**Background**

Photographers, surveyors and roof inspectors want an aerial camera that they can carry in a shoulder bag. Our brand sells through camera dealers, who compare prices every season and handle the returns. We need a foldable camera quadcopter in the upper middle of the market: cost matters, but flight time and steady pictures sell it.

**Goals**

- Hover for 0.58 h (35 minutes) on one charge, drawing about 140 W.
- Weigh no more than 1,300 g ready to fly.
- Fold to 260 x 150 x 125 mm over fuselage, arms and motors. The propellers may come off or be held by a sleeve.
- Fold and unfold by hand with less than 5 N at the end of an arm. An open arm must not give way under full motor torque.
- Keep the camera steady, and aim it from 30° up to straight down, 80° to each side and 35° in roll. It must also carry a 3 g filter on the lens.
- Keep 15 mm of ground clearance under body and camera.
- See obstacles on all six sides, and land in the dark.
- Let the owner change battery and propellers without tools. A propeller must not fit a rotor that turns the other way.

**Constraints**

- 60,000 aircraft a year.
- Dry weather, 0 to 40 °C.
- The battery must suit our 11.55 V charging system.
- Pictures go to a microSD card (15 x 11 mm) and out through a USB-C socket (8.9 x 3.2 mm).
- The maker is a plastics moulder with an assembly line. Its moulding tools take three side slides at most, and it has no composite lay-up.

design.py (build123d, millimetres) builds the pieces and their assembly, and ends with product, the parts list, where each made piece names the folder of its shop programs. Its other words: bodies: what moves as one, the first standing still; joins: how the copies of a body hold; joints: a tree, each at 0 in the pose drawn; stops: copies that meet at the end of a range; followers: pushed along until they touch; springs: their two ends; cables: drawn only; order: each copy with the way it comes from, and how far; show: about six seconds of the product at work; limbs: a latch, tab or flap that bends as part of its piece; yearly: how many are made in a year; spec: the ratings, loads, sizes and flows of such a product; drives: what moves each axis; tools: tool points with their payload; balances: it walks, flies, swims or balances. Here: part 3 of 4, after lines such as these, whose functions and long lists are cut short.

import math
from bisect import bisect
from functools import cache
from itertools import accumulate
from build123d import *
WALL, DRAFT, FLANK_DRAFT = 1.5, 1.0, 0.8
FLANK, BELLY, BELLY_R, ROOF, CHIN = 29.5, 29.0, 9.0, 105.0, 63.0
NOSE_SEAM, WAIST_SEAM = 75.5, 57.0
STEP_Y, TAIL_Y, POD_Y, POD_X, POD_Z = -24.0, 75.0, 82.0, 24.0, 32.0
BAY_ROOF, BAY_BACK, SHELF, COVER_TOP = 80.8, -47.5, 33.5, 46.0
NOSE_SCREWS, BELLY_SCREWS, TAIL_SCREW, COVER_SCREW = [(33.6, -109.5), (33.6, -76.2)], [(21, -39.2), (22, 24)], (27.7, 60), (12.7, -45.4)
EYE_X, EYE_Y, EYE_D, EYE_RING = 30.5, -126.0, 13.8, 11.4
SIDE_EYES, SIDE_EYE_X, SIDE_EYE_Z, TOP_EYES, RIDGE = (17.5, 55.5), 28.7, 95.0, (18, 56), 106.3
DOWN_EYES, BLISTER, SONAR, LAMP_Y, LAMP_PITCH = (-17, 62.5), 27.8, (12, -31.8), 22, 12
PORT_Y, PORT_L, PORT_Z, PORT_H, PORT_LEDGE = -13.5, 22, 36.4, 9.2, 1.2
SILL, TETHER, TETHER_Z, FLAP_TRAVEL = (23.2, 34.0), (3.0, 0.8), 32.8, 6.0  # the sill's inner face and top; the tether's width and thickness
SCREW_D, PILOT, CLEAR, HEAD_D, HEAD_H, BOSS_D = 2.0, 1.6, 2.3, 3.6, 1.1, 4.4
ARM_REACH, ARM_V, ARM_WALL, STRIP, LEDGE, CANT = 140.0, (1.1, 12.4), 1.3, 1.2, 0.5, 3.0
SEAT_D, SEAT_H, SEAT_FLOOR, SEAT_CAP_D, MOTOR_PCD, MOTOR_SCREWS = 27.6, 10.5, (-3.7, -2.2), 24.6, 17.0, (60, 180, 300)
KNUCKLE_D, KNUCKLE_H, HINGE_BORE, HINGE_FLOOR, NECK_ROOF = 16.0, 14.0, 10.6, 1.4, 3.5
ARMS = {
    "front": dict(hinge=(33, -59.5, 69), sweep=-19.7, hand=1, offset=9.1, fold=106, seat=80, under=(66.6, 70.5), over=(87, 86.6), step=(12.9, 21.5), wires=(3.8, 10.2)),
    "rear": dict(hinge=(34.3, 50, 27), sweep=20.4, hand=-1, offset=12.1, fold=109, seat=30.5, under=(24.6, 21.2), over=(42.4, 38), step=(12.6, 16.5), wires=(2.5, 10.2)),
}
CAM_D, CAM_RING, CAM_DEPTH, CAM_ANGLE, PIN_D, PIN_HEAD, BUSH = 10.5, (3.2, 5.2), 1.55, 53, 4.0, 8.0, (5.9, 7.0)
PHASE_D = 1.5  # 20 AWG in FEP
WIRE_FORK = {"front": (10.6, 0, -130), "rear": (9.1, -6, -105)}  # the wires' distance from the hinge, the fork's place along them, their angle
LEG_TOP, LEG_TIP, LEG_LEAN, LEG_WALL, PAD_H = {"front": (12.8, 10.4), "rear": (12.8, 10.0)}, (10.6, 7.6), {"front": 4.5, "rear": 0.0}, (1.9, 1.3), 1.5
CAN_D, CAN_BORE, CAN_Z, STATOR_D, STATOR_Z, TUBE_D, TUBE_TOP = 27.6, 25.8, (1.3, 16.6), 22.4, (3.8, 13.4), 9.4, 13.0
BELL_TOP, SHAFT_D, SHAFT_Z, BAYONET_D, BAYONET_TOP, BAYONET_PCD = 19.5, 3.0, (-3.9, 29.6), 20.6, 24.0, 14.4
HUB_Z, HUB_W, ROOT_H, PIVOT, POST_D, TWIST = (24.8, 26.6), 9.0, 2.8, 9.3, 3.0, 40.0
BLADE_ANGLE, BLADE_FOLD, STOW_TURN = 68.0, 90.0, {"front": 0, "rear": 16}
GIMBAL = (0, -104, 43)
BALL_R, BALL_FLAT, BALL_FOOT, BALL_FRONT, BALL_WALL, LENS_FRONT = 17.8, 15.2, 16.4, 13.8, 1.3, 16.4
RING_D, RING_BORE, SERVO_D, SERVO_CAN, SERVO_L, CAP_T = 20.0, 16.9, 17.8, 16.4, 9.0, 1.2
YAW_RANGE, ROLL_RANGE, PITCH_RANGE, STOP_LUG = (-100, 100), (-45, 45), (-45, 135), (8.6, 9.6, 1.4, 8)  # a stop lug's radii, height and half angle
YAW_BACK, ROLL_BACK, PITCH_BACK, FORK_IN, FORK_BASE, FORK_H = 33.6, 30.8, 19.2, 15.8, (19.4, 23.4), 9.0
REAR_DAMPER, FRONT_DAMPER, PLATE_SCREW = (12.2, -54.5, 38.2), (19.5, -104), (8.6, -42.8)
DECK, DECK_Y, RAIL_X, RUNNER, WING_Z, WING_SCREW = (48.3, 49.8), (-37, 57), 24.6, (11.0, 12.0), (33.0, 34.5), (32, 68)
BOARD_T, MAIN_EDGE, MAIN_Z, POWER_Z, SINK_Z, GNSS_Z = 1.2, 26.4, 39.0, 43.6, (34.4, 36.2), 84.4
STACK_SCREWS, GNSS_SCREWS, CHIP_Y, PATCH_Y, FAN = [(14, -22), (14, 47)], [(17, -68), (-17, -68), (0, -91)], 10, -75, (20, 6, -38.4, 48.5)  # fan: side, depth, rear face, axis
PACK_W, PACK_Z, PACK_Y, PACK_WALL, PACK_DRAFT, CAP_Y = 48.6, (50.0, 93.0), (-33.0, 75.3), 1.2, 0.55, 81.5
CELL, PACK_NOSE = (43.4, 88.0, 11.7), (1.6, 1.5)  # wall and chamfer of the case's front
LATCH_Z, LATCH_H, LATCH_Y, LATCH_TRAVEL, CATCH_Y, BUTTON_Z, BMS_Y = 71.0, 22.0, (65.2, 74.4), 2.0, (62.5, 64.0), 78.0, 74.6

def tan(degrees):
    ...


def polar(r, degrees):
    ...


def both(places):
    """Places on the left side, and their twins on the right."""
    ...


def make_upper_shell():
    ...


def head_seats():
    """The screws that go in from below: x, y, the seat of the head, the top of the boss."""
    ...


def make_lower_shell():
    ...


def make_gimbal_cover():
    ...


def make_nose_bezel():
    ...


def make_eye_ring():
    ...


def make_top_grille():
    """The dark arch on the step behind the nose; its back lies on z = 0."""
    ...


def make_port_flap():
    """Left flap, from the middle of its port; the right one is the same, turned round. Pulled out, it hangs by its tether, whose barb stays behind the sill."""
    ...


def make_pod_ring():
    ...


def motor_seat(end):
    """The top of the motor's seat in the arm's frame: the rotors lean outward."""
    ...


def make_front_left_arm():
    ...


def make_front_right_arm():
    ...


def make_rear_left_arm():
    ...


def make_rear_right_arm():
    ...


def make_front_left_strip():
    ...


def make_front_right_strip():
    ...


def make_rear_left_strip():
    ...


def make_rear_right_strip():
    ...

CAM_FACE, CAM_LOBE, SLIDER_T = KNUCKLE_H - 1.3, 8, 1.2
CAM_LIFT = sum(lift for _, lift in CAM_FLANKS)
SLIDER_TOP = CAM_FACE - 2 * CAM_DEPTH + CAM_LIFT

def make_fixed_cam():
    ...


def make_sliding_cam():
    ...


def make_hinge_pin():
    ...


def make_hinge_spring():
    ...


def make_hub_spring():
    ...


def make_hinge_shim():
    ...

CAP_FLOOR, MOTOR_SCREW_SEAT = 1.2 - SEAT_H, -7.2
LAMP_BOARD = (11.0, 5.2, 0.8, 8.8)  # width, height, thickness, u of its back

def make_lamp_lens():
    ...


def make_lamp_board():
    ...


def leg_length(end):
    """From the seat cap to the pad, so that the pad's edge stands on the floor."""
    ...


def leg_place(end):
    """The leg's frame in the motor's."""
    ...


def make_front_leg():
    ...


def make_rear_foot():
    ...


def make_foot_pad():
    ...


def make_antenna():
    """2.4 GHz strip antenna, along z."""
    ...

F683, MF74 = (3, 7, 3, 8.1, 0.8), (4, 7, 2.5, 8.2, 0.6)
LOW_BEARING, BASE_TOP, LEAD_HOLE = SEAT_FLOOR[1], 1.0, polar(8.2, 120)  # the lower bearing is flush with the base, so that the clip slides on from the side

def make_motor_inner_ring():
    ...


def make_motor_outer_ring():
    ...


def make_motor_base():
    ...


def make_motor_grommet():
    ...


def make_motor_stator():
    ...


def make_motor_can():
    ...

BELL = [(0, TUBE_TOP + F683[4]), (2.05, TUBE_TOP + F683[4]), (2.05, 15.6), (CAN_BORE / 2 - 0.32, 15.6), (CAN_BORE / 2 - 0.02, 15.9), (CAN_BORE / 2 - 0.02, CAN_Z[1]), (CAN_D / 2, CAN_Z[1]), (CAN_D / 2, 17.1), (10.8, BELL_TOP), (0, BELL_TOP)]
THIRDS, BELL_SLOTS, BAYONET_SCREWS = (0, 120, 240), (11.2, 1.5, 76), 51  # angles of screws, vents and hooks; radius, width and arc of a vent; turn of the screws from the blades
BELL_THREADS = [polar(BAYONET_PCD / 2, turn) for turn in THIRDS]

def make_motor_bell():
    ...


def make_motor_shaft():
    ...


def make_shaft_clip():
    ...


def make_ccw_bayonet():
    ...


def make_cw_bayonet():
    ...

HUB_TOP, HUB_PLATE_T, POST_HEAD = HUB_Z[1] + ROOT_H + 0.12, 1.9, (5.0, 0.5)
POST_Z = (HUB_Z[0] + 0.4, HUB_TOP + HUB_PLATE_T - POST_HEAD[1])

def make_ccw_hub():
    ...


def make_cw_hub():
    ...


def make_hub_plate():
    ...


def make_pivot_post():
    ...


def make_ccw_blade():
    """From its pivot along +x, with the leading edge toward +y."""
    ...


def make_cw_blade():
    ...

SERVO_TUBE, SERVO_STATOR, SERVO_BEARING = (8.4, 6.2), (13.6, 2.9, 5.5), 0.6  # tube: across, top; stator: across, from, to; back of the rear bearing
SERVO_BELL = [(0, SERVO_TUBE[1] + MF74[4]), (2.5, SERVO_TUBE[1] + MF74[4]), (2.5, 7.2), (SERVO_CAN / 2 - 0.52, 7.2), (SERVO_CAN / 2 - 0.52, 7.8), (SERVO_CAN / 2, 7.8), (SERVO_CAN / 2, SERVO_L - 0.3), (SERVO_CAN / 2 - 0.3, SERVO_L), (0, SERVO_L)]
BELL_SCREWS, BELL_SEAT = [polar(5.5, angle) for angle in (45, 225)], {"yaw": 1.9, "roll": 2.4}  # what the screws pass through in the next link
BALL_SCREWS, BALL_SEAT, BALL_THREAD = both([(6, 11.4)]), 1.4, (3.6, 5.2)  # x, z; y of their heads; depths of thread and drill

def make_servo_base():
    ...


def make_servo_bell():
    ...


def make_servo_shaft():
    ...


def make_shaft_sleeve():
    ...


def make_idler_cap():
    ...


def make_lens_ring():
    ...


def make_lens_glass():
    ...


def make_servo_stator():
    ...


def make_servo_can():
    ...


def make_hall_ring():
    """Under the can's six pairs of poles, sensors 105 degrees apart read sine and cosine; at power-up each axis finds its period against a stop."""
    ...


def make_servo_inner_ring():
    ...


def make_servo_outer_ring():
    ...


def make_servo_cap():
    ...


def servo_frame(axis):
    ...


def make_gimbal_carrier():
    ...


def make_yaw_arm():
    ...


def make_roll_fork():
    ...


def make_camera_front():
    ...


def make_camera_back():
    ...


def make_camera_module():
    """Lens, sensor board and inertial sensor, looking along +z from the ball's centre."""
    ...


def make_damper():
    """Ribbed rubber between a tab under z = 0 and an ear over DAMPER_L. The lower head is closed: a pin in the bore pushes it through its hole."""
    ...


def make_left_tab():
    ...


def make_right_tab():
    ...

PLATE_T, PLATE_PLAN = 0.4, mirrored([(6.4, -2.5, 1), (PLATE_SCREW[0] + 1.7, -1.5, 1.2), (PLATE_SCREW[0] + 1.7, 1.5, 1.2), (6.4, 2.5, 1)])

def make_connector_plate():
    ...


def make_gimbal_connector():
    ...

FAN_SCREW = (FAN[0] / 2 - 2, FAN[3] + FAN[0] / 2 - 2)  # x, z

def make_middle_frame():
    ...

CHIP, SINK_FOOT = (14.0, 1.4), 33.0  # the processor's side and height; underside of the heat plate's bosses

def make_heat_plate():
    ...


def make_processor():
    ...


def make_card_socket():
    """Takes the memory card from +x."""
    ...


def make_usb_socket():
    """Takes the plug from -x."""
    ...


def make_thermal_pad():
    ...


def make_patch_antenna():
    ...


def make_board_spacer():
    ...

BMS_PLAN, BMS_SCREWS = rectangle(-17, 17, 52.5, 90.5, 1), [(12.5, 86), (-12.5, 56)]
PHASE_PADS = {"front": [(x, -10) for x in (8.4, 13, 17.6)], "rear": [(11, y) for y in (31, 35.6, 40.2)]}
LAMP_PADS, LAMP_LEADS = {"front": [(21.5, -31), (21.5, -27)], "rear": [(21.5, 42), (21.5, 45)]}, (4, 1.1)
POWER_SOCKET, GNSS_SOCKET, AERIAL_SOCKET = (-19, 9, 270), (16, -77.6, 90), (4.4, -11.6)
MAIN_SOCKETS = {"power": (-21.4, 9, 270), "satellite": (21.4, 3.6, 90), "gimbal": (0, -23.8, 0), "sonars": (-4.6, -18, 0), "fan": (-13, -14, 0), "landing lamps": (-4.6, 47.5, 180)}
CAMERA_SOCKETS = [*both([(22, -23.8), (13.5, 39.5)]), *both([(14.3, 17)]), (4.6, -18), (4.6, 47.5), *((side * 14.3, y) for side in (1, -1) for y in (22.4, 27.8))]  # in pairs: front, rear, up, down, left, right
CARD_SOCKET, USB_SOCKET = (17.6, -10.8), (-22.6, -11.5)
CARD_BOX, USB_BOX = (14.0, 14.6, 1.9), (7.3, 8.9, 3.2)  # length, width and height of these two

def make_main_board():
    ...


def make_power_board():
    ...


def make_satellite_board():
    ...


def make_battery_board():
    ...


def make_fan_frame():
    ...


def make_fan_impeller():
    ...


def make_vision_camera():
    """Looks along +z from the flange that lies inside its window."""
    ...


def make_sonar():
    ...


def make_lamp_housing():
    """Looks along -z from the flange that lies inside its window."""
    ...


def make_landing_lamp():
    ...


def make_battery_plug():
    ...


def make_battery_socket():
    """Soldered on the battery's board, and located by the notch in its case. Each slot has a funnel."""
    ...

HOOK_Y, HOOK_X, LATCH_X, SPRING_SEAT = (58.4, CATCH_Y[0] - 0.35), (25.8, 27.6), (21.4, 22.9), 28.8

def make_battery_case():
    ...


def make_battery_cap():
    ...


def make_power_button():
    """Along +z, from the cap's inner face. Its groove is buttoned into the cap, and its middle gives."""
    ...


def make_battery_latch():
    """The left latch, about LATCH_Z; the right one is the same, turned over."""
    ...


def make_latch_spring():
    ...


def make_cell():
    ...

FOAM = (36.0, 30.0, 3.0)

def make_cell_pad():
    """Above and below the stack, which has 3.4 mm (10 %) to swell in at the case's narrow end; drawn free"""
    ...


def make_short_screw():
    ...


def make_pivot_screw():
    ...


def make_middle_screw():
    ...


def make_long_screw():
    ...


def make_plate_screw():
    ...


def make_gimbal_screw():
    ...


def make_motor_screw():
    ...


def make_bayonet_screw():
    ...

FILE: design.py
# Where things stand. Corners are counted front left, front right, rear left, rear right.

class Corner:
    def __init__(self, number, end, side):
        arm = ARMS[end]
        self.number, self.end, self.side, self.hand = number, end, side, arm["hand"] * side
        self.name = f"{end} {'left' if side > 0 else 'right'}"
        self.title, self.fold, self.spin = self.name.capitalize(), self.hand * arm["fold"], "CCW" if self.hand < 0 else "CW"
        x, y, z = arm["hinge"]
        sweep = arm["sweep"] if side > 0 else 180 - arm["sweep"]
        self.hinge = Pos(side * x, y, z) * Rot(0, 0, sweep)
        self.arm = self.hinge * Pos(ARM_REACH, -self.hand * arm["offset"], -z)
        self.motor = self.arm * motor_seat(end)
        self.rotor = self.motor * Rot(0, 0, self.hand * BLADE_ANGLE - sweep)
        self.bell = self.rotor * Rot(0, 0, -self.hand * BAYONET_SCREWS)
        self.leg = self.motor * leg_place(end)
        self.pivots = [self.rotor * Rot(0, 0, turn) * Pos(PIVOT, 0, (HUB_Z[1] + HUB_TOP) / 2) for turn in (0, 180)]
        turn = (90 - self.hand * BLADE_ANGLE + sweep + 90) % 180 - 90  # lays the hub across the arm
        inward = 1 if math.sin(math.radians(self.hand * BLADE_ANGLE - sweep + turn)) > 0 else -1
        self.stowed = {f"{self.name} rotor": round(turn + self.hand * STOW_TURN[end], 1), f"{self.name} blade 1": inward * BLADE_FOLD, f"{self.name} blade 2": -inward * BLADE_FOLD}
        self.bearings = [self.motor * Pos(0, 0, LOW_BEARING), self.motor * Pos(0, 0, TUBE_TOP + F683[4]) * Rot(180, 0, 0)]


CORNERS = [Corner(k, end, side) for k, (end, side) in enumerate([(end, side) for end in ARMS for side in (1, -1)], 1)]
CCW, CW = ([c for c in CORNERS if c.spin == spin] for spin in ("CCW", "CW"))
AT_GIMBAL = Pos(*GIMBAL)
SERVOS = [AT_GIMBAL * servo_frame(axis) for axis in ("yaw", "roll", "pitch")]
SERVO_BEARINGS = [at * place for at in SERVOS for place in (Pos(0, 0, SERVO_BEARING), Pos(0, 0, SERVO_TUBE[1] + MF74[4]) * Rot(180, 0, 0))] + [AT_GIMBAL * servo_frame("idler") * Pos(0, 0, PITCH_BACK - BALL_FLAT - MF74[4])]


def facing(x, y, z, way):
    """A place whose z points that way."""
    return Plane((x, y, z), x_dir=(0, 1, 0) if way[0] else (1, 0, 0), z_dir=way).location


UP, DOWN, FORWARD, BACK, LEFT, RIGHT = (0, 0, 1), (0, 0, -1), (0, -1, 0), (0, 1, 0), (1, 0, 0), (-1, 0, 0)

VISION = ([facing(x, EYE_Y + 2.4, NOSE_SEAM, FORWARD) for x in (EYE_X, -EYE_X)] + [facing(x, POD_Y + 2.5, POD_Z, BACK) for x in (POD_X, -POD_X)] + [facing(0, y, RIDGE - WALL, UP) for y in TOP_EYES]
          + [facing(0, y, BLISTER + WALL, DOWN) for y in DOWN_EYES] + [facing(side * (SIDE_EYE_X - WALL - 0.1), y, SIDE_EYE_Z, (side, 0, 0)) * Rot(0, 0, 90 - 90 * side) for side in (1, -1) for y in SIDE_EYES])
GRILLE_PLACE = Pos(0, STEP_Y, 100) * Rot(90 - math.degrees(math.atan(0.15)), 0, 0)
LATCHES = [Pos(0, 0, LATCH_Z), Pos(0, 0, LATCH_Z) * Rot(0, 180, 0)]
CELL_Z = [sum(PACK_Z) / 2 + (k - 1.5) * CELL[2] for k in range(3)]
LEG_INSIDE = LEG_TOP["front"][1] / 2 - LEG_WALL[0], LEG_TIP[1] / 2 - LEG_WALL[1]
ANTENNA_PLACE = Pos(0, LEG_INSIDE[0]) * Rot(math.degrees(math.atan2(LEG_INSIDE[1] - LEG_INSIDE[0], leg_length("front"))), 0, 0) * Pos(0, 0, -3)
FAN_PLACE = facing(0, FAN[2], FAN[3], FORWARD)

if __name__ == "__main__":
    short, middle, long, vision, damper = make_short_screw(), make_middle_screw(), make_long_screw(), make_vision_camera(), make_damper()
    flap, pod_ring, eye_ring, sonar, lamp, spacer = make_port_flap(), make_pod_ring(), make_eye_ring(), make_sonar(), make_landing_lamp(), make_board_spacer()
    pin, shim, fixed_cam, sliding_cam, hinge_spring = make_hinge_pin(), make_hinge_shim(), make_fixed_cam(), make_sliding_cam(), make_hinge_spring()
    lens, lamp_board, leg, foot, pad, antenna = make_lamp_lens(), make_lamp_board(), make_front_leg(), make_rear_foot(), make_foot_pad(), make_antenna()
    base, stator, can, bell, shaft, clip = make_motor_base(), make_motor_stator(), make_motor_can(), make_motor_bell(), make_motor_shaft(), make_shaft_clip()
    motor_inner, motor_outer, motor_screw, bayonet_screw, plate_screw = make_motor_inner_ring(), make_motor_outer_ring(), make_motor_screw(), make_bayonet_screw(), make_plate_screw()
    pivot_screw, pivot_post, gimbal_screw, grommet, sleeve = make_pivot_screw(), make_pivot_post(), make_gimbal_screw(), make_motor_grommet(), make_shaft_sleeve()
    ccw_bayonet, cw_bayonet, ccw_blade, cw_blade = make_ccw_bayonet(), make_cw_bayonet(), make_ccw_blade(), make_cw_blade()
    ccw_hub, cw_hub, hub_plate, hub_spring = make_ccw_hub(), make_cw_hub(), make_hub_plate(), make_hub_spring()
    servo_base, servo_stator, servo_can, servo_bell, servo_shaft = make_servo_base(), make_servo_stator(), make_servo_can(), make_servo_bell(), make_servo_shaft()
    servo_cap, hall_ring, servo_inner, servo_outer = make_servo_cap(), make_hall_ring(), make_servo_inner_ring(), make_servo_outer_ring()
    cell, cell_pad, latch, latch_spring = make_cell(), make_cell_pad(), make_battery_latch(), make_latch_spring()
    assembly = Compound(children=[
        Location() * make_upper_shell(),  # Upper shell-1
        Location() * make_lower_shell(),  # Lower shell-1
        Location() * make_gimbal_cover(),  # Gimbal cover-1
        Location() * make_nose_bezel(),  # Nose bezel-1
        *[facing(x, EYE_Y + 0.9, NOSE_SEAM, FORWARD) * eye_ring for x in (EYE_X, -EYE_X)],  # Eye ring
        GRILLE_PLACE * make_top_grille(),  # Top grille-1
        *[Pos(0, PORT_Y, 0) * Rot(0, 0, turn) * flap for turn in (0, 180)],  # Port flap
        *[facing(x, POD_Y, POD_Z, BACK) * pod_ring for x in (POD_X, -POD_X)],  # Pod ring
        *[at * vision for at in VISION],  # Vision camera
        *[Pos(x, y, BELLY + 0.2) * sonar for x, y in both([SONAR])],  # Sonar
        Pos(0, LAMP_Y, BLISTER + WALL) * make_lamp_housing(),  # Lamp housing-1
        *[Pos(0, LAMP_Y + side * LAMP_PITCH / 2, BLISTER + WALL) * lamp for side in (1, -1)],  # Landing lamp
        Location() * make_middle_frame(),  # Middle frame-1
        Pos(0, 0, POWER_Z) * make_power_board(),  # Power board-1
        Location() * make_battery_plug(),  # Battery plug-1
        *[Pos(x, y, MAIN_Z + BOARD_T) * spacer for x, y in both(STACK_SCREWS)],  # Board spacer
        Pos(0, 0, MAIN_Z + BOARD_T) * Rot(0, 180, 0) * make_main_board(),  # Main board-1
        Pos(0, CHIP_Y, MAIN_Z - CHIP[1]) * make_processor(),  # Processor-1
        Pos(*CARD_SOCKET, MAIN_Z - CARD_BOX[2]) * make_card_socket(),  # Card socket-1
        Pos(*USB_SOCKET, MAIN_Z - USB_BOX[2]) * make_usb_socket(),  # USB socket-1
        Pos(0, CHIP_Y, MAIN_Z - CHIP[1] - 0.5) * make_thermal_pad(),  # Thermal pad-1
        Location() * make_heat_plate(),  # Heat plate-1
        FAN_PLACE * make_fan_frame(),  # Fan frame-1
        FAN_PLACE * make_fan_impeller(),  # Fan impeller-1
        Pos(0, 0, GNSS_Z) * make_satellite_board(),  # Satellite board-1
        Pos(0, PATCH_Y, GNSS_Z + BOARD_T) * make_patch_antenna(),  # Patch antenna-1
        CORNERS[0].arm * make_front_left_arm(),  # Front left arm-1
        CORNERS[1].arm * make_front_right_arm(),  # Front right arm-1
        CORNERS[2].arm * make_rear_left_arm(),  # Rear left arm-1
        CORNERS[3].arm * make_rear_right_arm(),  # Rear right arm-1
        CORNERS[0].arm * make_front_left_strip(),  # Front left strip-1
        CORNERS[1].arm * make_front_right_strip(),  # Front right strip-1
        CORNERS[2].arm * make_rear_left_strip(),  # Rear left strip-1
        CORNERS[3].arm * make_rear_right_strip(),  # Rear right strip-1
        *[c.hinge * pin for c in CORNERS],  # Hinge pin
        *[c.hinge * Pos(0, 0, -0.5) * shim for c in CORNERS],  # Hinge shim
        *[c.hinge * Rot(0, 0, c.hand * CAM_ANGLE) * fixed_cam for c in CORNERS],  # Fixed cam
        *[c.hinge * Pos(0, 0, SLIDER_TOP) * sliding_cam for c in CORNERS],  # Sliding cam
        *[c.hinge * Pos(0, 0, HINGE_FLOOR) * hinge_spring for c in CORNERS],  # Hinge spring
        *[c.motor * lens for c in CORNERS],  # Lamp lens
        *[c.motor * facing(LAMP_BOARD[3], 0, CAP_FLOOR + LAMP_BOARD[1] / 2, LEFT) * lamp_board for c in CORNERS],  # Lamp board
        *[c.leg * leg for c in CORNERS[:2]],  # Front leg
        *[c.leg * foot for c in CORNERS[2:]],  # Rear foot
        *[c.leg * Pos(0, 0, -leg_length(c.end)) * pad for c in CORNERS],  # Foot pad
        *[c.leg * ANTENNA_PLACE * antenna for c in CORNERS[:2]],  # Antenna
        *[c.motor * base for c in CORNERS],  # Motor base
        *[c.motor * Pos(LEAD_HOLE[0], c.hand * LEAD_HOLE[1], SEAT_FLOOR[1] - 0.2) * grommet for c in CORNERS],  # Motor grommet
        *[c.motor * stator for c in CORNERS],  # Motor stator
        *[at * motor_outer for c in CORNERS for at in c.bearings],  # Motor outer ring
        *[at * motor_inner for c in CORNERS for at in c.bearings],  # Motor inner ring
        *[c.motor * facing(*polar(MOTOR_PCD / 2, angle), MOTOR_SCREW_SEAT, DOWN) * motor_screw for c in CORNERS for angle in MOTOR_SCREWS],  # Motor screw
        *[c.rotor * can for c in CORNERS],  # Motor can
        *[c.bell * bell for c in CORNERS],  # Motor bell
        *[c.rotor * shaft for c in CORNERS],  # Motor shaft
        *[c.rotor * Pos(0, 0, LOW_BEARING - 0.6) * clip for c in CORNERS],  # Shaft clip
        *[c.rotor * ccw_bayonet for c in CCW],  # CCW bayonet
        *[c.rotor * cw_bayonet for c in CW],  # CW bayonet
        *[c.bell * Pos(x, y, BAYONET_TOP - 1.8) * bayonet_screw for c in CORNERS for x, y in BELL_THREADS],  # Bayonet screw
        *[c.rotor * Pos(0, 0, BELL_TOP) * hub_spring for c in CORNERS],  # Hub spring
        *[c.rotor * ccw_hub for c in CCW],  # CCW hub
        *[c.rotor * cw_hub for c in CW],  # CW hub
        *[c.rotor * Pos(side * PIVOT, 0, POST_Z[0]) * pivot_post for c in CORNERS for side in (1, -1)],  # Pivot post
        *[c.rotor * hub_plate for c in CORNERS],  # Hub plate
        *[at * ccw_blade for c in CCW for at in c.pivots],  # CCW blade
        *[at * cw_blade for c in CW for at in c.pivots],  # CW blade
        *[c.rotor * Pos(side * PIVOT, 0, POST_Z[1]) * pivot_screw for c in CORNERS for side in (1, -1)],  # Pivot screw
        AT_GIMBAL * make_gimbal_carrier(),  # Gimbal carrier-1
        AT_GIMBAL * make_yaw_arm(),  # Yaw arm-1
        AT_GIMBAL * make_roll_fork(),  # Roll fork-1
        AT_GIMBAL * make_camera_front(),  # Camera front-1
        AT_GIMBAL * make_camera_back(),  # Camera back-1
        AT_GIMBAL * facing(0, 0, 0, FORWARD) * make_camera_module(),  # Camera module-1
        AT_GIMBAL * facing(0, -BALL_FRONT, 0, FORWARD) * make_lens_ring(),  # Lens ring-1
        AT_GIMBAL * facing(0, -BALL_FRONT - 1.2, 0, FORWARD) * make_lens_glass(),  # Lens glass-1
        AT_GIMBAL * servo_frame("idler") * make_idler_cap(),  # Idler cap-1
        *[at * servo_base for at in SERVOS],  # Servo base
        *[at * servo_stator for at in SERVOS],  # Servo stator
        *[at * hall_ring for at in SERVOS],  # Hall ring
        *[at * servo_can for at in SERVOS],  # Servo can
        *[at * servo_bell for at in SERVOS],  # Servo bell
        *[at * servo_shaft for at in SERVOS],  # Servo shaft
        *[at * sleeve for at in SERVOS],  # Shaft sleeve
        *[at * servo_cap for at in SERVOS],  # Servo cap
        *[at * Pos(x, y, SERVO_L + seat) * gimbal_screw for at, seat in zip(SERVOS, BELL_SEAT.values()) for x, y in BELL_SCREWS],  # Gimbal screw
        *[AT_GIMBAL * facing(x, BALL_SEAT, z, BACK) * gimbal_screw for x, z in BALL_SCREWS],  # Gimbal screw
        *[at * servo_outer for at in SERVO_BEARINGS],  # Servo outer ring
        *[at * servo_inner for at in SERVO_BEARINGS],  # Servo inner ring
        *[facing(x, y, z, (x / abs(x), 0, 0)) * damper for x, y, z in both([REAR_DAMPER])],  # Damper
        *[facing(x, y, BAY_ROOF, DOWN) * damper for x, y in both([FRONT_DAMPER])],  # Damper
        Location() * make_left_tab(),  # Left tab-1
        Location() * make_right_tab(),  # Right tab-1
        Pos(0, PLATE_SCREW[1] + 0.4, SHELF - 1.7) * make_gimbal_connector(),  # Gimbal connector-1
        Pos(0, PLATE_SCREW[1], SHELF - 1.7 - PLATE_T) * make_connector_plate(),  # Connector plate-1
        *[facing(x, y, SHELF - 1.7 - PLATE_T, DOWN) * plate_screw for x, y in both([PLATE_SCREW])],  # Plate screw
        Location() * make_battery_case(),  # Battery case-1
        Location() * make_battery_cap(),  # Battery cap-1
        *[Pos(0, PACK_Y[0] + PACK_NOSE[0], z) * cell for z in CELL_Z],  # Cell
        *[Pos(0, 38, z) * cell_pad for z in (CELL_Z[0] - FOAM[2], CELL_Z[2] + CELL[2])],  # Cell pad
        facing(0, BMS_Y - BOARD_T, 0, BACK) * Rot(0, 0, 180) * make_battery_board(),  # Battery board-1
        Location() * make_battery_socket(),  # Battery socket-1
        facing(0, CAP_Y - 1.4, BUTTON_Z, BACK) * make_power_button(),  # Power button-1
        *[at * latch for at in LATCHES],  # Battery latch
        *[at * facing(LATCH_X[0] - LATCH_TRAVEL, sum(LATCH_Y) / 2, 0, LEFT) * latch_spring for at in LATCHES],  # Latch spring
        *[facing(x, y, GNSS_Z, DOWN) * short for x, y in GNSS_SCREWS],  # Short screw
        *[facing(x, y, WING_Z[0], DOWN) * short for x, y in both([WING_SCREW])],  # Short screw
        *[facing(-x, BMS_Y - BOARD_T, z, FORWARD) * short for x, z in BMS_SCREWS],  # Short screw
        *[facing(x, y, seat, DOWN) * long for x, y, seat, _ in head_seats()[:4]],  # Long screw
        *[facing(x, y, SINK_FOOT, DOWN) * long for x, y in both(STACK_SCREWS)],  # Long screw
        *[facing(x, y, seat, DOWN) * middle for x, y, seat, _ in head_seats()[4:]],  # Middle screw
        *[facing(x, y, BELLY + 1.2, DOWN) * middle for x, y in both([COVER_SCREW])],  # Middle screw
        *[facing(x, FAN[2] - FAN[1], z, FORWARD) * middle for x, z in both([FAN_SCREW])],  # Middle screw
    ])


def point(place, x=0.0, y=0.0, z=0.0):
    return [round(v, 3) for v in (place * Pos(x, y, z)).position]


def way(place, x=0.0, y=0.0, z=1.0):
    return [round(v, 5) for v in (place * Pos(x, y, z)).position - place.position]


def copies(name, *numbers):
    return [f"{name}-{n}" for n in numbers]


def each(number, *names):
    return [f"{name}-{number}" for name in names]


def share(name, c, count):
    """A corner's copies of a piece that every corner has count of."""
    return copies(name, *range(count * (c.number - 1) + 1, count * c.number + 1))


def handed(name, c, count):
    first = count * (CCW if c.spin == "CCW" else CW).index(c)
    return copies(f"{c.spin} {name}", *range(first + 1, first + count + 1))


def put(names, come=UP, travel=30, **more):
    return {"put": [names] if isinstance(names, str) else names, "from": list(come), "travel": travel, **more}


def group(name, first, *steps):
    return {"group": name, "steps": [{"put": [first]}, *steps]}


def made(material, finish, *names):
    return {name: {"folder": name.lower().replace(" ", "_"), "material": material, "finish": finish} for name in names}


def bought(name, finish, material, grams, **more):
    return {"bought": name, "finish": finish, "material": material, "grams": grams, **more}


def forming_screw(d, length, grams):
    return bought(f"thread-forming screw for plastics {d:g} x {length}, star socket", "stainless steel", "stainless steel 304", grams, threads=[{"male": True, "d": d, "pitch": -0.4 * d, "from": [0, 0, 0], "to": [0, 0, -length]}])


def machine_screw(d, pitch, length, grams):
    return bought(f"machine screw M{d:g} x {length}, low head with star socket", "stainless steel", "stainless steel 304", grams, threads=[{"male": True, "d": d, "pitch": pitch, "from": [0, 0, 0], "to": [0, 0, -length]}])


def tapped(d, pitch, places, z0, z1):
    return [{"male": False, "d": d, "pitch": pitch, "from": [x, y, z0], "to": [x, y, z1]} for x, y in places]


ORANGE, BLACK, GUNMETAL = "#f2481f plastic", "#2b2b2d plastic", "#8d8d94 paint"
MOTOR_KIT, SERVO_KIT = "frameless brushless outrunner motor 2210, 12 slots 14 poles, 900 rpm/V, 11.55 V 15 A", "frameless brushless gimbal motor 1403, 9 slots 12 poles, 11.55 V 0.6 A"
MOTOR_BEARING, SERVO_BEARING_NAME, FAN_NAME = "flanged ball bearing F683ZZ 3 x 7 x 3", "flanged ball bearing MF74ZZ 4 x 7 x 2.5", "brushless fan motor with impeller 20 x 20 x 6, 5 V 0.5 W"
pieces = {
    **made("PC-ABS", ORANGE, "Upper shell", "Lower shell", "Gimbal cover", "Pod ring", "Eye ring"),
    **made("PC-ABS V0", ORANGE, "Battery case", "Battery cap", "Battery latch"),
    **made("PC-ABS", "black plastic", "Nose bezel", "Top grille"),
    **made("PC-ABS", "#6e6e70 plastic", "Lamp housing"),
    **made("TPU", ORANGE, "Port flap"),
    **made("silicone", "#f2481f rubber", "Power button"),
    **made("silicone", "black rubber", "Damper"),
    **made("rubber EPDM", "black rubber", "Foot pad"),
    **made("PC", "#e6e6e0 plastic", "Lamp lens"),
    **made("PA6-GF30", BLACK, "Middle frame", *(f"{c.title} {kind}" for c in CORNERS for kind in ("arm", "strip")), "Front leg", "Rear foot", "CCW bayonet", "CW bayonet", "CCW hub", "CW hub", "Hub plate", "CCW blade", "CW blade"),
    **made("aluminium A380", "aluminium", "Heat plate", "Motor base"),
    **made("aluminium A380", "black paint", "Gimbal carrier"),
    **made("aluminium A380", GUNMETAL, "Yaw arm", "Roll fork", "Camera front", "Camera back", "Servo cap"),
    **made("aluminium 6061-T6", "#c8201e anodised", "Motor bell"),
    **made("aluminium 6061-T6", "aluminium", "Servo base", "Servo bell", "Idler cap", "Lens ring"),
    **made("stainless steel 420", "stainless steel", "Motor shaft", "Servo shaft"),
    **made("stainless steel 420", "#3f3f42 paint", "Fixed cam", "Sliding cam"),  # a bonded dry-lubricant film, under the grease
    **made("stainless steel 304", "stainless steel", "Left tab", "Right tab", "Connector plate", "Hub spring", "Latch spring"),
    **made("bolt steel 23MnB4", "zinc steel", "Hinge pin"),
    **made("spring steel", "blackened steel", "Hinge spring"),
    **made("FR4", "green plastic", "Main board", "Power board", "Satellite board", "Battery board", "Lamp board"),
    "Motor stator": bought(MOTOR_KIT, "copper", "copper", 22),
    "Motor can": bought(MOTOR_KIT, "#1c1c1e paint", "steel", 15.5),
    "Motor inner ring": bought(MOTOR_BEARING, "steel", "bearing steel 100Cr6", 0.14),
    "Motor outer ring": bought(MOTOR_BEARING, "steel", "bearing steel 100Cr6", 0.4),
    "Servo stator": bought(SERVO_KIT, "copper", "copper", 2),
    "Servo can": bought(SERVO_KIT, "#55555a paint", "steel", 1.6),
    "Servo inner ring": bought(SERVO_BEARING_NAME, "steel", "bearing steel 100Cr6", 0.12),
    "Servo outer ring": bought(SERVO_BEARING_NAME, "steel", "bearing steel 100Cr6", 0.26),
    "Hall ring": bought("sine-cosine Hall encoder on a flexible ring, 3.3 V", "#b8742a plastic", "PET", 0.1),
    "Camera module": bought("camera module 1/2 inch 48 MP f/1.8 with inertial sensor, four CSI-2 lanes, 3.3 V 1 W", "black plastic", "glass", 7),
    "Lens glass": bought("cover glass 17.5 x 0.8", "clear", "glass", 0.5),
    "Vision camera": bought("vision camera module 10 mm, one CSI-2 lane, 3.3 V 0.1 W", "#222428 plastic", "PC", 0.8),
    "Sonar": bought("ultrasonic transducer 11 mm 40 kHz", "#77777a paint", "aluminium", 1),
    "Landing lamp": bought("LED lamp with reflector 10 mm, 5 V 0.5 W", "white plastic", "PC", 0.4),
    "Antenna": bought("strip antenna 2.4 GHz", "#b8742a plastic", "FR4", 0.2),
    "Patch antenna": bought("ceramic GNSS patch antenna 18 x 18 x 4", "#d9c9a8 plastic", "ceramic", 6),
    "Processor": bought("video and vision processor with memory and regulators in one package, BGA 14 x 14, 4 W", "black plastic", "epoxy", 0.7),
    "Thermal pad": bought("soft thermal pad 13 x 13", "#c9a0b0 rubber", "silicone", 0.2),  # 0.75 thick when free, drawn as squeezed
    "Fan frame": bought(FAN_NAME, "black plastic", "PBT-GF30", 1.6),
    "Fan impeller": bought(FAN_NAME, "black plastic", "PBT-GF30", 1),
    "Battery plug": bought("blade connector plug, 6 poles 60 A", "black plastic", "PA6-GF30", 2.5),
    "Battery socket": bought("blade connector socket, 6 poles 60 A", "black plastic", "PA6-GF30", 2.5),
    "Gimbal connector": bought("flexible circuit connector, 40 poles", "black plastic", "PA6-GF30", 0.1),
    "Card socket": bought("microSD card socket, push-push", "stainless steel", "stainless steel 304", 0.6),
    "USB socket": bought("USB-C socket, 16 poles, surface-mounted", "stainless steel", "stainless steel 304", 0.8),
    "Cell": bought("lithium-polymer pouch cell 3.85 V 7100 mAh", "aluminium", "aluminium", 106),
    "Cell pad": bought("soft polyurethane foam pad 36 x 30 x 3, self-adhesive", "black rubber", "foam", 0.6),
    "Board spacer": bought("spacer 4 x 2.3 x 3.4", "brass", "brass", 0.2),
    "Motor grommet": bought("silicone sleeve 4.2 x 3.4 x 3.8", "black rubber", "silicone", 0.03),
    "Shaft sleeve": bought("polyimide sleeve 2.6 x 2.4 x 10.2", "#b8742a plastic", "PET", 0.01),
    "Hinge shim": bought("shim ring DIN 988 4 x 8 x 0.5", "steel", "spring steel", 0.15),
    "Shaft clip": {"bought": "DIN6799 2.3"},
    "Motor screw": {"bought": "ISO4762 M2x8", "finish": "blackened steel"},
    "Bayonet screw": {"bought": "ISO4762 M1.6x6"},
    "Plate screw": forming_screw(1.6, 5, 0.1),
    "Pivot post": bought("binding post M2, 3 x 5.7", "stainless steel", "stainless steel 304", 0.27, threads=tapped(SCREW_D, 0.4, [(0, 0)], POST_Z[1] - POST_Z[0], 0.6)),
    "Pivot screw": machine_screw(SCREW_D, 0.4, 4, 0.19),
    "Gimbal screw": machine_screw(1.6, 0.35, 4, 0.08),
    "Short screw": forming_screw(SCREW_D, 6, 0.2),
    "Middle screw": forming_screw(SCREW_D, 10, 0.3),
    "Long screw": forming_screw(SCREW_D, 16, 0.4),
}
pieces["Motor base"]["threads"] = tapped(2, 0.4, [polar(MOTOR_PCD / 2, angle) for angle in MOTOR_SCREWS], SEAT_FLOOR[1], BASE_TOP)
pieces["Motor bell"]["threads"] = tapped(1.6, 0.35, BELL_THREADS, BELL_TOP, BELL[2][1])
pieces["Servo bell"]["threads"] = tapped(1.6, 0.35, BELL_SCREWS, SERVO_L, SERVO_BELL[2][1])
pieces["Camera front"]["threads"] = [{"male": False, "d": 1.6, "pitch": 0.35, "from": [x, 0, z], "to": [x, -BALL_THREAD[0], z]} for x, z in BALL_SCREWS]

BLADE_SWING = 115  # until the blade meets the hub; spinning throws it out straight
bodies, joins, joints, limbs, stops, followers, springs, drives, order, propellers = {"frame": []}, [], [], [], [], [], [], [], [], []

for c in CORNERS:
    k, up, down = c.number, way(c.motor), way(c.motor, z=-1)
    arm, strip, leg = f"{c.title} arm-1", f"{c.title} strip-1", f"Front leg-{k}" if c.end == "front" else f"Rear foot-{k - 2}"
    aerial, bayonet, hub, blades = each(k, "Antenna") * (c.end == "front"), *handed("bayonet", c, 1), *handed("hub", c, 1), handed("blade", c, 2)
    outer, inner, pivot_screws, posts = (share(name, c, 2) for name in ("Motor outer ring", "Motor inner ring", "Pivot screw", "Pivot post"))
    bodies[f"{c.name} arm"] = [arm, strip, leg, *aerial, *outer, *share("Motor screw", c, 3), *each(k, "Lamp lens", "Lamp board", "Foot pad", "Motor base", "Motor grommet", "Motor stator", "Hinge spring")]
    bodies[f"{c.name} cam"] = each(k, "Sliding cam")
    bodies[f"{c.name} rotor"] = [bayonet, hub, *inner, *pivot_screws, *posts, *share("Bayonet screw", c, 3), *each(k, "Motor can", "Motor bell", "Motor shaft", "Shaft clip", "Hub spring", "Hub plate")]
    joins += [[strip, arm, "weld"], *([name, leg, "glue"] for name in (*aerial, *each(k, "Foot pad", "Lamp lens", "Lamp board"))),
              *([name, f"Motor base-{k}", "glue"] for name in (*each(k, "Motor stator", "Motor grommet"), *outer)), [*each(k, "Motor shaft", "Motor bell"), "press"], [*each(k, "Motor can", "Motor bell"), "glue"],
              *([name, hub, "press"] for name in (f"Hub spring-{k}", *posts)), [*each(k, "Hinge pin", "Fixed cam"), "press"]]
    joins += [[screw, f"{host}-{k}", "glue"] for kind, count, host in (("Motor screw", 3, "Motor base"), ("Bayonet screw", 3, "Motor bell")) for screw in share(kind, c, count)]  # thread lock of medium strength
    joins += [[*pair, "glue"] for pair in zip(pivot_screws, posts)]
    joins.append([hub, bayonet, "snap"])  # a bayonet that is pressed down and twisted
    first = {**CORNERS[k + 1].stowed, f"{CORNERS[k + 1].name} fold": ARMS["rear"]["fold"], **c.stowed} if c.end == "front" else c.stowed  # the rear arms fold first
    joints += [{"name": f"{c.name} fold", "type": "hinge", "on": "frame", "moves": f"{c.name} arm", "at": point(c.hinge), "axis": [0, 0, c.hand], "range": [0, abs(c.fold)], "holds_by": each(k, "Sliding cam", "Fixed cam"), "after": first, "lifted": True},
               {"name": f"{c.name} cam", "type": "slide", "on": f"{c.name} arm", "moves": f"{c.name} cam", "at": point(c.hinge, z=SLIDER_TOP), "axis": list(UP), "range": [-CAM_LIFT - 0.1, 0.2]},
               {"name": f"{c.name} rotor", "type": "hinge", "on": f"{c.name} arm", "moves": f"{c.name} rotor", "at": point(c.motor), "axis": up}]
    for n, (blade, pivot) in enumerate(zip(blades, c.pivots), 1):
        bodies[f"{c.name} blade {n}"] = [blade]
        joints.append({"name": f"{c.name} blade {n}", "type": "hinge", "on": f"{c.name} rotor", "moves": f"{c.name} blade {n}", "at": point(pivot), "axis": up, "range": [-BLADE_SWING, BLADE_SWING], "holds_by": "load"})
    stops += [{"joint": f"{c.name} fold", "at": angle, "between": [arm, "Upper shell-1"]} for angle in (0, abs(c.fold))]
    followers.append({"joint": f"{c.name} cam", "between": each(k, "Sliding cam", "Fixed cam"), "toward": 1})
    springs += [{"copy": f"Hinge spring-{k}", "from": [f"{c.name} arm", point(c.hinge, z=HINGE_FLOOR)], "to": [f"{c.name} cam", point(c.hinge, z=SLIDER_TOP - SLIDER_T)]},
                {"copy": f"Hub spring-{k}", "from": [f"{c.name} rotor", point(c.motor, z=BELL_TOP)], "to": [f"{c.name} rotor", point(c.motor, z=HUB_Z[0])]}]
    drives.append({"joint": f"{c.name} rotor", "by": each(k, "Motor stator", "Motor can"), "rated": 0.08, "peak": 0.16, "speed": 54000, "brake": False})
    order += [group(f"{c.name} rotor", f"Motor bell-{k}", put(f"Motor shaft-{k}", down, 25), put(f"Motor can-{k}", down, 25)),
              group(f"{c.name} motor", f"Motor base-{k}", put([outer[0], inner[0]], down, 10), put([outer[1], inner[1]], up, 10), put(f"Motor grommet-{k}", up, 15), put(f"Motor stator-{k}", up, 20), put(f"@{c.name} rotor", up, 30),
                    put(f"Shaft clip-{k}", way(c.rotor, -1, 0, 0), 15), put(bayonet, up, 15), put(share("Bayonet screw", c, 3), up, 15)),
              group(f"{c.name} leg", leg, put(f"Lamp board-{k}", up, 10), put(f"Lamp lens-{k}", up, 10), *(put(name, way(c.leg), 50) for name in aerial), put(f"Foot pad-{k}", way(c.leg, z=-1), 10)),
              group(f"{c.name} pin", f"Hinge pin-{k}", put(f"Hinge shim-{k}", UP, 22)),
              group(f"{c.name} arm", arm, put(f"@{c.name} pin", DOWN, 22), put(f"Hinge spring-{k}", UP, 20), put(f"Sliding cam-{k}", UP, 12), put(f"Fixed cam-{k}", UP, 10), put(f"@{c.name} motor", up, 15),
                    put(f"@{c.name} leg", down, 15), {"put": share("Motor screw", c, 3), "path": [way(c.motor, z=-8.1), way(c.leg, z=-80)]}, put(strip, DOWN, 12))]  # the wires are laid in before the strip
    propellers += [group(f"{c.name} propeller", hub, put(posts, down, 10), put(blades, up, 10), put(f"Hub plate-{k}", up, 10), put(pivot_screws, up, 12), put(f"Hub spring-{k}", down, 10)),
                   put(f"@{c.name} propeller", up, 20, turn={"at": point(c.motor), "axis": up, "angle": -c.hand * TWIST})]

# The gimbal. Each motor's base lies on a shoulder in the link before, with retaining compound. The yaw and roll bells are screwed to the next link; the pitch bell is bonded between the ball's halves.
LINKS = [("yaw", "frame", "Gimbal carrier-1", ["Yaw arm-1"] * 2, UP, YAW_RANGE), ("roll", "yaw", "Yaw arm-1", ["Roll fork-1"] * 2, BACK, ROLL_RANGE),
         ("pitch", "roll", "Roll fork-1", ["Camera back-1", "Camera front-1"], LEFT, PITCH_RANGE)]
bodies.update(yaw=["Yaw arm-1"], roll=["Roll fork-1", "Idler cap-1", "Servo inner ring-7"], pitch=[*each(1, "Camera front", "Camera back", "Camera module", "Lens ring", "Lens glass"), "Servo outer ring-7"])
for k, ((name, parent, housing, driven, axis, limits), at) in enumerate(zip(LINKS, SERVOS), 1):
    outer, inner, ahead = copies("Servo outer ring", 2 * k - 1, 2 * k), copies("Servo inner ring", 2 * k - 1, 2 * k), way(at)
    bodies[parent] += [*outer, *each(k, "Servo base", "Servo stator", "Hall ring", "Servo cap")]
    bodies[name] += [*inner, *each(k, "Servo can", "Servo bell", "Servo shaft", "Shaft sleeve"), *copies("Gimbal screw", 2 * k - 1, 2 * k)]
    joins += [*([f"{piece}-{k}", f"Servo base-{k}", "glue"] for piece in ("Servo stator", "Hall ring")), *([f"{piece}-{k}", housing, "glue"] for piece in ("Servo base", "Servo cap")),
              *([ring, f"Servo base-{k}", "glue"] for ring in outer), *([part, f"Servo shaft-{k}", "glue"] for part in (*inner, f"Shaft sleeve-{k}")), [*each(k, "Servo shaft", "Servo bell"), "press"], [*each(k, "Servo can", "Servo bell"), "glue"],
              *([f"Servo bell-{k}", link, "glue"] for link in driven if name not in BELL_SEAT)]
    stops += [{"joint": name, "at": angle, "between": [link, housing]} for angle, link in zip(limits, driven)]
    joints.append({"name": name, "type": "hinge", "on": parent, "moves": name, "at": list(GIMBAL), "axis": list(axis), "range": list(limits)})
    drives.append({"joint": name, "by": each(k, "Servo stator", "Servo can"), "rated": 0.006, "peak": 0.015, "speed": 300, "brake": False})
    order += [group(f"{name} rotor", f"Servo bell-{k}", put(f"Servo can-{k}", axis, 10)),
              group(f"{name} motor", f"Servo base-{k}", put([outer[0], inner[0]], axis, 8), put([outer[1], inner[1]], ahead, 8), put(f"Hall ring-{k}", ahead, 10), put(f"Servo stator-{k}", ahead, 10),
                    put(f"Servo shaft-{k}", axis, 12), put(f"@{name} rotor", ahead, 12), put(f"Shaft sleeve-{k}", axis, 12))]

bodies.update({"battery": [*each(1, "Battery case", "Battery cap", "Battery board", "Battery socket", "Power button"), *copies("Cell", 1, 2, 3), *copies("Cell pad", 1, 2), *copies("Latch spring", 1, 2), *copies("Short screw", 6, 7)],
               "left latch": ["Battery latch-1"], "right latch": ["Battery latch-2"], "fan": ["Fan impeller-1"]})
joints += [{"name": "battery", "type": "slide", "on": "frame", "moves": "battery", "at": [0, PACK_Y[1], LATCH_Z], "axis": list(BACK), "range": [0, 120], "comes_out": True, "after": {"left latch": LATCH_TRAVEL, "right latch": LATCH_TRAVEL},
            "holds_by": ["Battery latch-1", "Upper shell-1"]},
           {"name": "fan", "type": "hinge", "on": "frame", "moves": "fan", "at": point(FAN_PLACE), "axis": list(FORWARD)}]
drives.append({"joint": "fan", "by": ["Fan frame-1", "Fan impeller-1"], "rated": 0.0002, "peak": 0.0004, "speed": 72000, "brake": False})
stops.append({"joint": "battery", "at": 0, "between": ["Battery case-1", "Middle frame-1"]})
for k, (name, at) in enumerate(zip(("left latch", "right latch"), LATCHES), 1):
    joints.append({"name": name, "type": "slide", "on": "battery", "moves": name, "at": point(at, LATCH_X[1], sum(LATCH_Y) / 2), "axis": way(at, -1, 0, 0), "range": [0, LATCH_TRAVEL]})
    stops += [{"joint": name, "at": 0, "between": [f"Battery latch-{k}", "Battery case-1"]}, {"joint": name, "at": LATCH_TRAVEL, "between": [f"Battery latch-{k}", "Battery cap-1"]}]
    springs.append({"copy": f"Latch spring-{k}", "from": ["battery", point(at, LATCH_X[0] - LATCH_TRAVEL, sum(LATCH_Y) / 2)], "to": [name, point(at, SPRING_SEAT, sum(LATCH_Y) / 2)]})

for k, (name, outward) in enumerate((("card flap", LEFT), ("USB flap", RIGHT)), 1):
    bodies[name] = each(k, "Port flap")
    joints.append({"name": name, "type": "slide", "on": "frame", "moves": name, "at": [outward[0] * FLANK, PORT_Y, PORT_Z], "axis": list(outward), "range": [0, FLAP_TRAVEL], "holds_by": [f"Port flap-{k}", "Lower shell-1"]})
    stops += [{"joint": name, "at": at, "between": [what, "Lower shell-1"]} for at, what in ((0, f"{name} swing"), (FLAP_TRAVEL, f"Port flap-{k}"))]
    limbs.append({"name": f"{name} swing", "of": f"Port flap-{k}", "box": [[22.5, -PORT_L, BELLY], [FLANK + 1, PORT_L, PORT_Z + PORT_H]], "at": [outward[0] * 22.5, PORT_Y, TETHER_Z], "axis": [0, outward[0], 0],
                  "range": [0, 80], "after": {name: FLAP_TRAVEL}})

WINDOWS = ["Nose bezel-1"] * 2 + copies("Pod ring", 1, 2) + ["Upper shell-1"] * 2 + ["Lower shell-1"] * 2 + ["Upper shell-1"] * 4
joins += [*([f"Vision camera-{k}", host, "glue"] for k, host in enumerate(WINDOWS, 1)),
          *([name, "Lower shell-1", "glue"] for name in ("Sonar-1", "Sonar-2", "Lamp housing-1", "Gimbal connector-1")), *([name, "Lamp housing-1", "glue"] for name in copies("Landing lamp", 1, 2)),
          *([name, "Upper shell-1", "glue"] for name in ("Pod ring-1", "Pod ring-2", "Top grille-1", "Nose bezel-1")),
          *([name, "Nose bezel-1", "glue"] for name in copies("Eye ring", 1, 2)),
          ["Battery plug-1", "Power board-1", "solder"], ["Processor-1", "Main board-1", "solder"], ["Card socket-1", "Main board-1", "solder"], ["USB socket-1", "Main board-1", "solder"], ["Patch antenna-1", "Satellite board-1", "solder"], ["Thermal pad-1", "Processor-1", "glue"],
          *([name, "Gimbal carrier-1", "snap"] for name in copies("Damper", 1, 2, 3, 4)), *([f"Damper-{k}", host, "snap"] for k, host in enumerate(("Left tab-1", "Right tab-1", "Lower shell-1", "Lower shell-1"), 1)),
          ["Lens ring-1", "Camera front-1", "glue"], ["Camera module-1", "Lens ring-1", "glue"], ["Lens glass-1", "Lens ring-1", "glue"],
          ["Servo outer ring-7", "Camera front-1", "glue"], ["Servo inner ring-7", "Idler cap-1", "glue"], ["Idler cap-1", "Roll fork-1", "glue"],
          *([name, "Battery case-1", "glue"] for name in copies("Cell", 1, 2, 3)), ["Cell pad-1", "Cell-1", "glue"], ["Cell pad-2", "Cell-3", "glue"],
          ["Battery socket-1", "Battery board-1", "solder"], ["Battery cap-1", "Battery case-1", "weld"], ["Power button-1", "Battery cap-1", "snap"]]

order += [
    group("camera", "Camera front-1", put("Lens ring-1", FORWARD, 10), put("Camera module-1", BACK, 25), put("Lens glass-1", FORWARD, 10), put("Camera back-1", BACK, 15), put(copies("Gimbal screw", 5, 6), BACK, 20)),
    group("yaw arm", "Yaw arm-1", put("@roll motor", BACK, 15), put("Roll fork-1", FORWARD, 45), put(copies("Gimbal screw", 3, 4), FORWARD, 10)),
    group("gimbal", "Gimbal carrier-1", put("@yaw motor", UP, 15), put("@yaw arm", DOWN, 15), put(copies("Gimbal screw", 1, 2), DOWN, 10),
          put("@camera", FORWARD, 40), put(["Servo outer ring-7", "Servo inner ring-7"], RIGHT, 15), put("Idler cap-1", RIGHT, 15), put("@pitch motor", LEFT, 15),
          put("Servo cap-3", LEFT, 10), {"put": ["Servo cap-2"], "path": [[0, 2, 0], [35, 0, 0]]}, put("Servo cap-1", UP, 10),  # the caps go on once the wires are threaded
          put(copies("Damper", 3, 4), UP, 15), put("Damper-1", RIGHT, 8), put("Damper-2", LEFT, 8), put("Left tab-1", RIGHT, 4), put("Right tab-1", LEFT, 4)),
    group("frame", "Middle frame-1", put(["Fan frame-1", "Fan impeller-1"], FORWARD, 15), put(copies("Middle screw", 9, 10), FORWARD, 15)),
    group("power board", "Power board-1", put("Battery plug-1", UP, 10)),
    group("main board", "Main board-1", put("Processor-1", DOWN, 10), put("Card socket-1", DOWN, 10), put("USB socket-1", DOWN, 10), put("Thermal pad-1", DOWN, 10)),
    group("lamps", "Lamp housing-1", put(copies("Landing lamp", 1, 2), DOWN, 10)),
    group("belly", "Lower shell-1", put([*copies("Vision camera", 7, 8), *copies("Sonar", 1, 2)], UP, 60), put("@lamps", UP, 60), put("Port flap-1", LEFT, 16), put("Port flap-2", RIGHT, 16), put("Gimbal connector-1", DOWN, 12)),
    group("bezel", "Nose bezel-1", put(copies("Vision camera", 1, 2), BACK, 15), put(copies("Eye ring", 1, 2), FORWARD, 10)),
    group("satellite board", "Satellite board-1", put("Patch antenna-1", UP, 10)),
    *(group(f"pod {k}", f"Pod ring-{k}", put(f"Vision camera-{k + 2}", FORWARD, 12)) for k in (1, 2)),
    group("battery board", "Battery board-1", put("Battery socket-1", FORWARD, 10)),
    group("battery cap", "Battery cap-1", put("Power button-1", FORWARD, 25), put("@battery board", FORWARD, 20), put(copies("Short screw", 6, 7), FORWARD, 20),
          put("Latch spring-1", LEFT, 15), put("Latch spring-2", RIGHT, 15), put("Battery latch-1", LEFT, 15), put("Battery latch-2", RIGHT, 15)),
    group("cells", "Cell-1", put("Cell-2", UP, 15), put("Cell-3", UP, 15), put("Cell pad-1", DOWN, 10), put("Cell pad-2", UP, 10)),  # straps and taps are welded to the tabs here
    group("battery", "Battery case-1", put("@cells", BACK, 115), put("@battery cap", BACK, 30)),  # and soldered to the board while the cap stands 25 off; then they fold
    {"put": ["Upper shell-1"]},
    {"put": copies("Vision camera", 9, 10), "path": [[-6, 0, 0], [0, 0, -80]]}, {"put": copies("Vision camera", 11, 12), "path": [[6, 0, 0], [0, 0, -80]]},
    put(copies("Vision camera", 5, 6), DOWN, 85), put("Top grille-1", (0, -0.3, 1), 20), put("@satellite board", DOWN, 40), put(copies("Short screw", 1, 2, 3), DOWN, 40), put("@bezel", FORWARD, 25),
    put("@pod 1", BACK, 15), put("@pod 2", BACK, 15), *(put(f"@{c.name} arm", DOWN, 40) for c in CORNERS),
    put("@frame", DOWN, 45), put(copies("Short screw", 4, 5), DOWN, 20),
    put("@power board", DOWN, 30),  # the arms' wires are soldered to its open underside
    put(copies("Board spacer", 1, 2, 3, 4), DOWN, 25), put("@main board", DOWN, 25),  # all leads but the belly's are plugged in now
    put("Heat plate-1", DOWN, 20), put(copies("Long screw", 5, 6, 7, 8), DOWN, 25),
    put("@belly", DOWN, 70), put([*copies("Long screw", 1, 2, 3, 4), *copies("Middle screw", 1, 2, 3, 4, 5, 6)], DOWN, 25),  # its leads reach the plate's notches while it stands 35 off
    put("@gimbal", DOWN, 70), put("Connector plate-1", DOWN, 12), put(copies("Plate screw", 1, 2), DOWN, 12), put("Gimbal cover-1", DOWN, 25), put(copies("Middle screw", 7, 8), DOWN, 15),
    *propellers,
    put("@battery", BACK, 125),  # the catches press the latches in as it goes
]

# Rails. The cells give 11.55 V (12 A in hover, 47 A at full throttle, 62 A at the drives' peak) through the battery board's two 40 A fuses, shunts and cut-off transistors, and two blades a pole, to the power board.
#   Power board: one three-phase bridge a rotor (4 A in hover, limited to 15 A by its shunt; three 20 AWG wires through its arm; no encoders or brakes), and 5 V 0.1 A for the arm lamps (two wires each).
#   Main board, on the 20-way flat cable: 11.55 V 1.8 A at most for the three gimbal drivers and the sonar's sender, 5 V 0.3 A for fan and landing lamps, 3.3 V 2.1 A for processor, radio, cameras and satellite board.
#   A 40-way flexible circuit leads to the gimbal. From the yaw motor on, 28 wires of 0.3 mm (video lanes, control, supply, phases, sine and cosine) lie in two flat rows, and as a 1.9 mm bundle in the shafts' 2.4 mm sleeves.

def cable(d, finish, *corners):
    """corners: (body, point). Each is rounded to a radius of three diameters or more, as far as its legs allow."""
    points = [Vector(*at) for _, at in corners]
    legs = [b - a for a, b in zip(points, points[1:])]
    wants = [0, *(max(3.3 * d, 1) * tan(a.get_angle(b) / 2) for a, b in zip(legs, legs[1:])), 0]
    room = [min(1, 0.96 * leg.length / max(before + after, 1e-6)) for leg, before, after in zip(legs, wants, wants[1:])]
    marks = [(corners[0][0], points[0], legs[0])]
    for k in range(1, len(legs)):
        back = max(wants[k] * min(room[k - 1], room[k]), 0.01)
        marks += [(corners[k][0], points[k] + leg.normalized() * side * back, leg) for side, leg in ((-1, legs[k - 1]), (1, legs[k]))]
    marks.append((corners[-1][0], points[-1], legs[-1]))
    return {"d": d, "finish": finish, "through": [[body, [round(v, 3) for v in at], [round(v, 4) for v in heading.normalized()]] for body, at, heading in marks]}


def on(body, *points, place=Location(), x=1, y=1):
    """Corners on one body, given in a place's coordinates; x or y of -1 mirrors them."""
    return [(body, point(place, x * u, y * v, w)) for u, v, w in points]


def wire_z(rank):
    """At the hinge the wires lie one over the other. Ranks 0 to 2 are the phases, 3 and 4 the lamp's wires, 5 the antenna's."""
    return 9.1 - (PHASE_D + 0.1) * min(rank, 2) - (0.85 * (rank - 2) + 0.4) * (rank > 2)


def through_arm(c, rank, lane):
    """Straight along the channel and out of the neck, where silicone holds them; then round the knuckle and through the fork."""
    z, (r, along, angle) = wire_z(rank), WIRE_FORK[c.end]
    neck = on(f"{c.name} arm", (20, lane - ARMS[c.end]["offset"], z), (10.4, -5.1, z), (5, -7.9, z), place=c.hinge, y=c.hand)
    return neck + on("frame", (0, -9.5, z), *(tuple(Vector(r, along + by, z).rotate(Axis.Z, angle)) for by in (3.2, -3.2)), place=c.hinge, y=c.hand)


def to_power_board(c, rank):
    """Each wire first makes a free loop in the fuselage, which gives the 18 mm that the fold takes and springs back."""
    z, lane = ARMS[c.end]["hinge"][2] + wire_z(rank), (11.5, 13.1, 14.7, 15.9, 16.7, 17.5)[rank]
    x, y = (*PHASE_PADS[c.end], *LAMP_PADS[c.end], AERIAL_SOCKET)[rank]
    end = (x, y, POWER_Z - 0.5 * (rank < 3))
    if c.end == "rear":
        z, aside = max(z, 32), 7.4 + 1.6 * rank if rank < 3 else x
        return on("frame", (17, 50.8, z), (10.5, 56, z), (13.5, 67, z), (aside, 58, UNDER_POWER), (aside, y + 5, UNDER_POWER), end, x=c.side)
    slack = [(lane + 7, -55, z), (lane + 6, -48, 83), (lane + 4, -36, 83), (lane, -41, 62)]
    if rank == 5:
        return on("frame", *slack, (lane, -41, UNDER_MAIN), (10.2, -27, UNDER_MAIN), (9.2, -14, UNDER_MAIN), (x, y, UNDER_MAIN + 0.4), x=c.side)
    past = [[(lane, -27.5), (9.6, -22)], [(lane, -33), (17.1, -26), (17.1, -18.5)], [(lane, -34.5), (18.8, -28), (18.8, -17)], [(lane, -37), (x, y - 2)], [(lane, -37.5), (x + 1, y - 6)]][rank]
    return on("frame", *slack, (lane, -41, UNDER_POWER), *((*at, UNDER_POWER) for at in past), end, x=c.side)


def mouth(name, out=0.0, aside=0.0):
    """A point before one of the main board's sockets."""
    x, y, turn = MAIN_SOCKETS[name]
    return tuple(point(Pos(x, y, MAIN_Z - 1) * Rot(0, 0, turn), aside, -4.4 - out))


UNDER_POWER, UNDER_MAIN, PLUGGED, FLANK_LANE, ROOF_LANE, BELLY_LANE, FLEX = POWER_Z - 1, MAIN_Z - 2.2, MAIN_Z - 1.1, 26.65, 83.1, (31.4, 33.6), "#b8742a plastic"
cables = []
for c in CORNERS:
    arm = f"{c.name} arm"
    for rank, (du, dv) in enumerate(((0.9, 0), (-0.45, 0.78), (-0.45, -0.78))):
        z = SEAT_FLOOR[0] - 1 - (PHASE_D + 0.05) * rank
        start = on(arm, *((LEAD_HOLE[0] + du, LEAD_HOLE[1] + dv, at) for at in (STATOR_Z[0] - 1.5, z)), (-24, 7.4, z), place=c.motor, y=c.hand)
        cables.append(cable(PHASE_D, "black rubber", *start, *through_arm(c, rank, 7.4), *to_power_board(c, rank)))
    for rank, side, finish in ((3, 1, "red rubber"), (4, -1, "black rubber")):
        z, v = CAP_FLOOR + LAMP_BOARD[1] / 2 + LAMP_LEADS[1], 4.8 + side * 0.4
        start = on(arm, (LAMP_BOARD[3], side * LAMP_LEADS[0], z), (6, side * 3.4, z), (-3, 3.3 + side * 0.4, z), (-8, v, z), (-24, v, -6), place=c.motor, y=c.hand)
        cables.append(cable(0.7, finish, *start, *through_arm(c, rank, v), *to_power_board(c, rank)))
    if c.end == "front":
        start = on(arm, (0, LEG_INSIDE[0] - 0.8, -3), (0, 1.4, 0), place=c.leg) + on(arm, (-0.5, 1, -4.6), (-7, 4.8, -4.6), (-24, 4.8, -4.6), place=c.motor, y=c.hand)
        cables.append(cable(0.8, "grey rubber", *start, *through_arm(c, 5, 4.8), *to_power_board(c, 5)))

# Flat cables, the wide ones by their two edges: between the boards, and from the twelve vision cameras. The belly's are folded back on themselves, as a loop for assembly.
backs = [tuple(point(at, z=-3.2)) for at in VISION]
power_x, power_y, _ = POWER_SOCKET
flat = [[mouth("power"), mouth("power", 0.9), (-FLANK_LANE, power_y, POWER_Z + 2.2), (power_x - 4.4, power_y, POWER_Z + 2.2)],
        *([(GNSS_SOCKET[0] + 4.4, GNSS_SOCKET[1] + edge, GNSS_Z + 2.2), (22.5, GNSS_SOCKET[1] + edge, GNSS_Z + 2.2), (20.4, -70, GNSS_Z + 2.2), (20.4, -58, GNSS_Z + 2.2), (23, -45, 86), (FLANK_LANE, -36, 80),
           (FLANK_LANE, MAIN_SOCKETS["satellite"][1] + edge, 60), mouth("satellite", 0.85, edge), mouth("satellite", 0, edge)] for edge in (-1.5, 1.5))]
for k, (back, (x, y)) in enumerate(zip(backs, CAMERA_SOCKETS)):
    side, (_, eye, _), entry = math.copysign(1, x), back, 20.4 if y < 25 else y
    down = [(side * FLANK_LANE, entry, 60), (side * FLANK_LANE, entry, UNDER_MAIN + 0.6), (side * 18.4, entry, UNDER_MAIN + 0.6)]
    if k < 2:
        route = [(side * u, *rest) for u, *rest in ((EYE_X, -114, NOSE_SEAM), (29, -107, ROOF_LANE), (24, -98, ROOF_LANE), (20.4, -94, ROOF_LANE), (20.4, -58, ROOF_LANE), (25.6, -47, ROOF_LANE), (FLANK_LANE, -36, 78), (FLANK_LANE, -33, PLUGGED))]
    elif k < 4:
        route = [(side * POD_X, 76, POD_Z), (side * 19, 72, 33), (side * 18.2, 60, PLUGGED), (side * 18.2, 43, PLUGGED)]
    elif k < 6:
        route = [(0, eye, 103 - k), (0, -21.8, 95), (side * 14, -21.8, 94.2), (side * 23.5, -20, 93), (side * FLANK_LANE, -15, 84), *down]
    elif k < 8:
        fold, rise = ((5, y + 1.5), (74, y + 5))[k - 6]
        route = [(0, eye, BELLY_LANE[1]), (x / 2, fold, BELLY_LANE[0] + 0.6), (x / 2, fold, BELLY_LANE[1]), (x, rise, BELLY_LANE[1] + 0.3), (x, rise, PLUGGED)]
    else:
        route = [(side * 23.2, eye, SIDE_EYE_Z), (side * 23.4, eye - 7, 93.4), (side * FLANK_LANE, eye - 10, 86), *down]
    flat.append([back, *route, (x, y, PLUGGED)])
cables += [cable(0.2, FLEX, *on("frame", *corners)) for corners in flat]
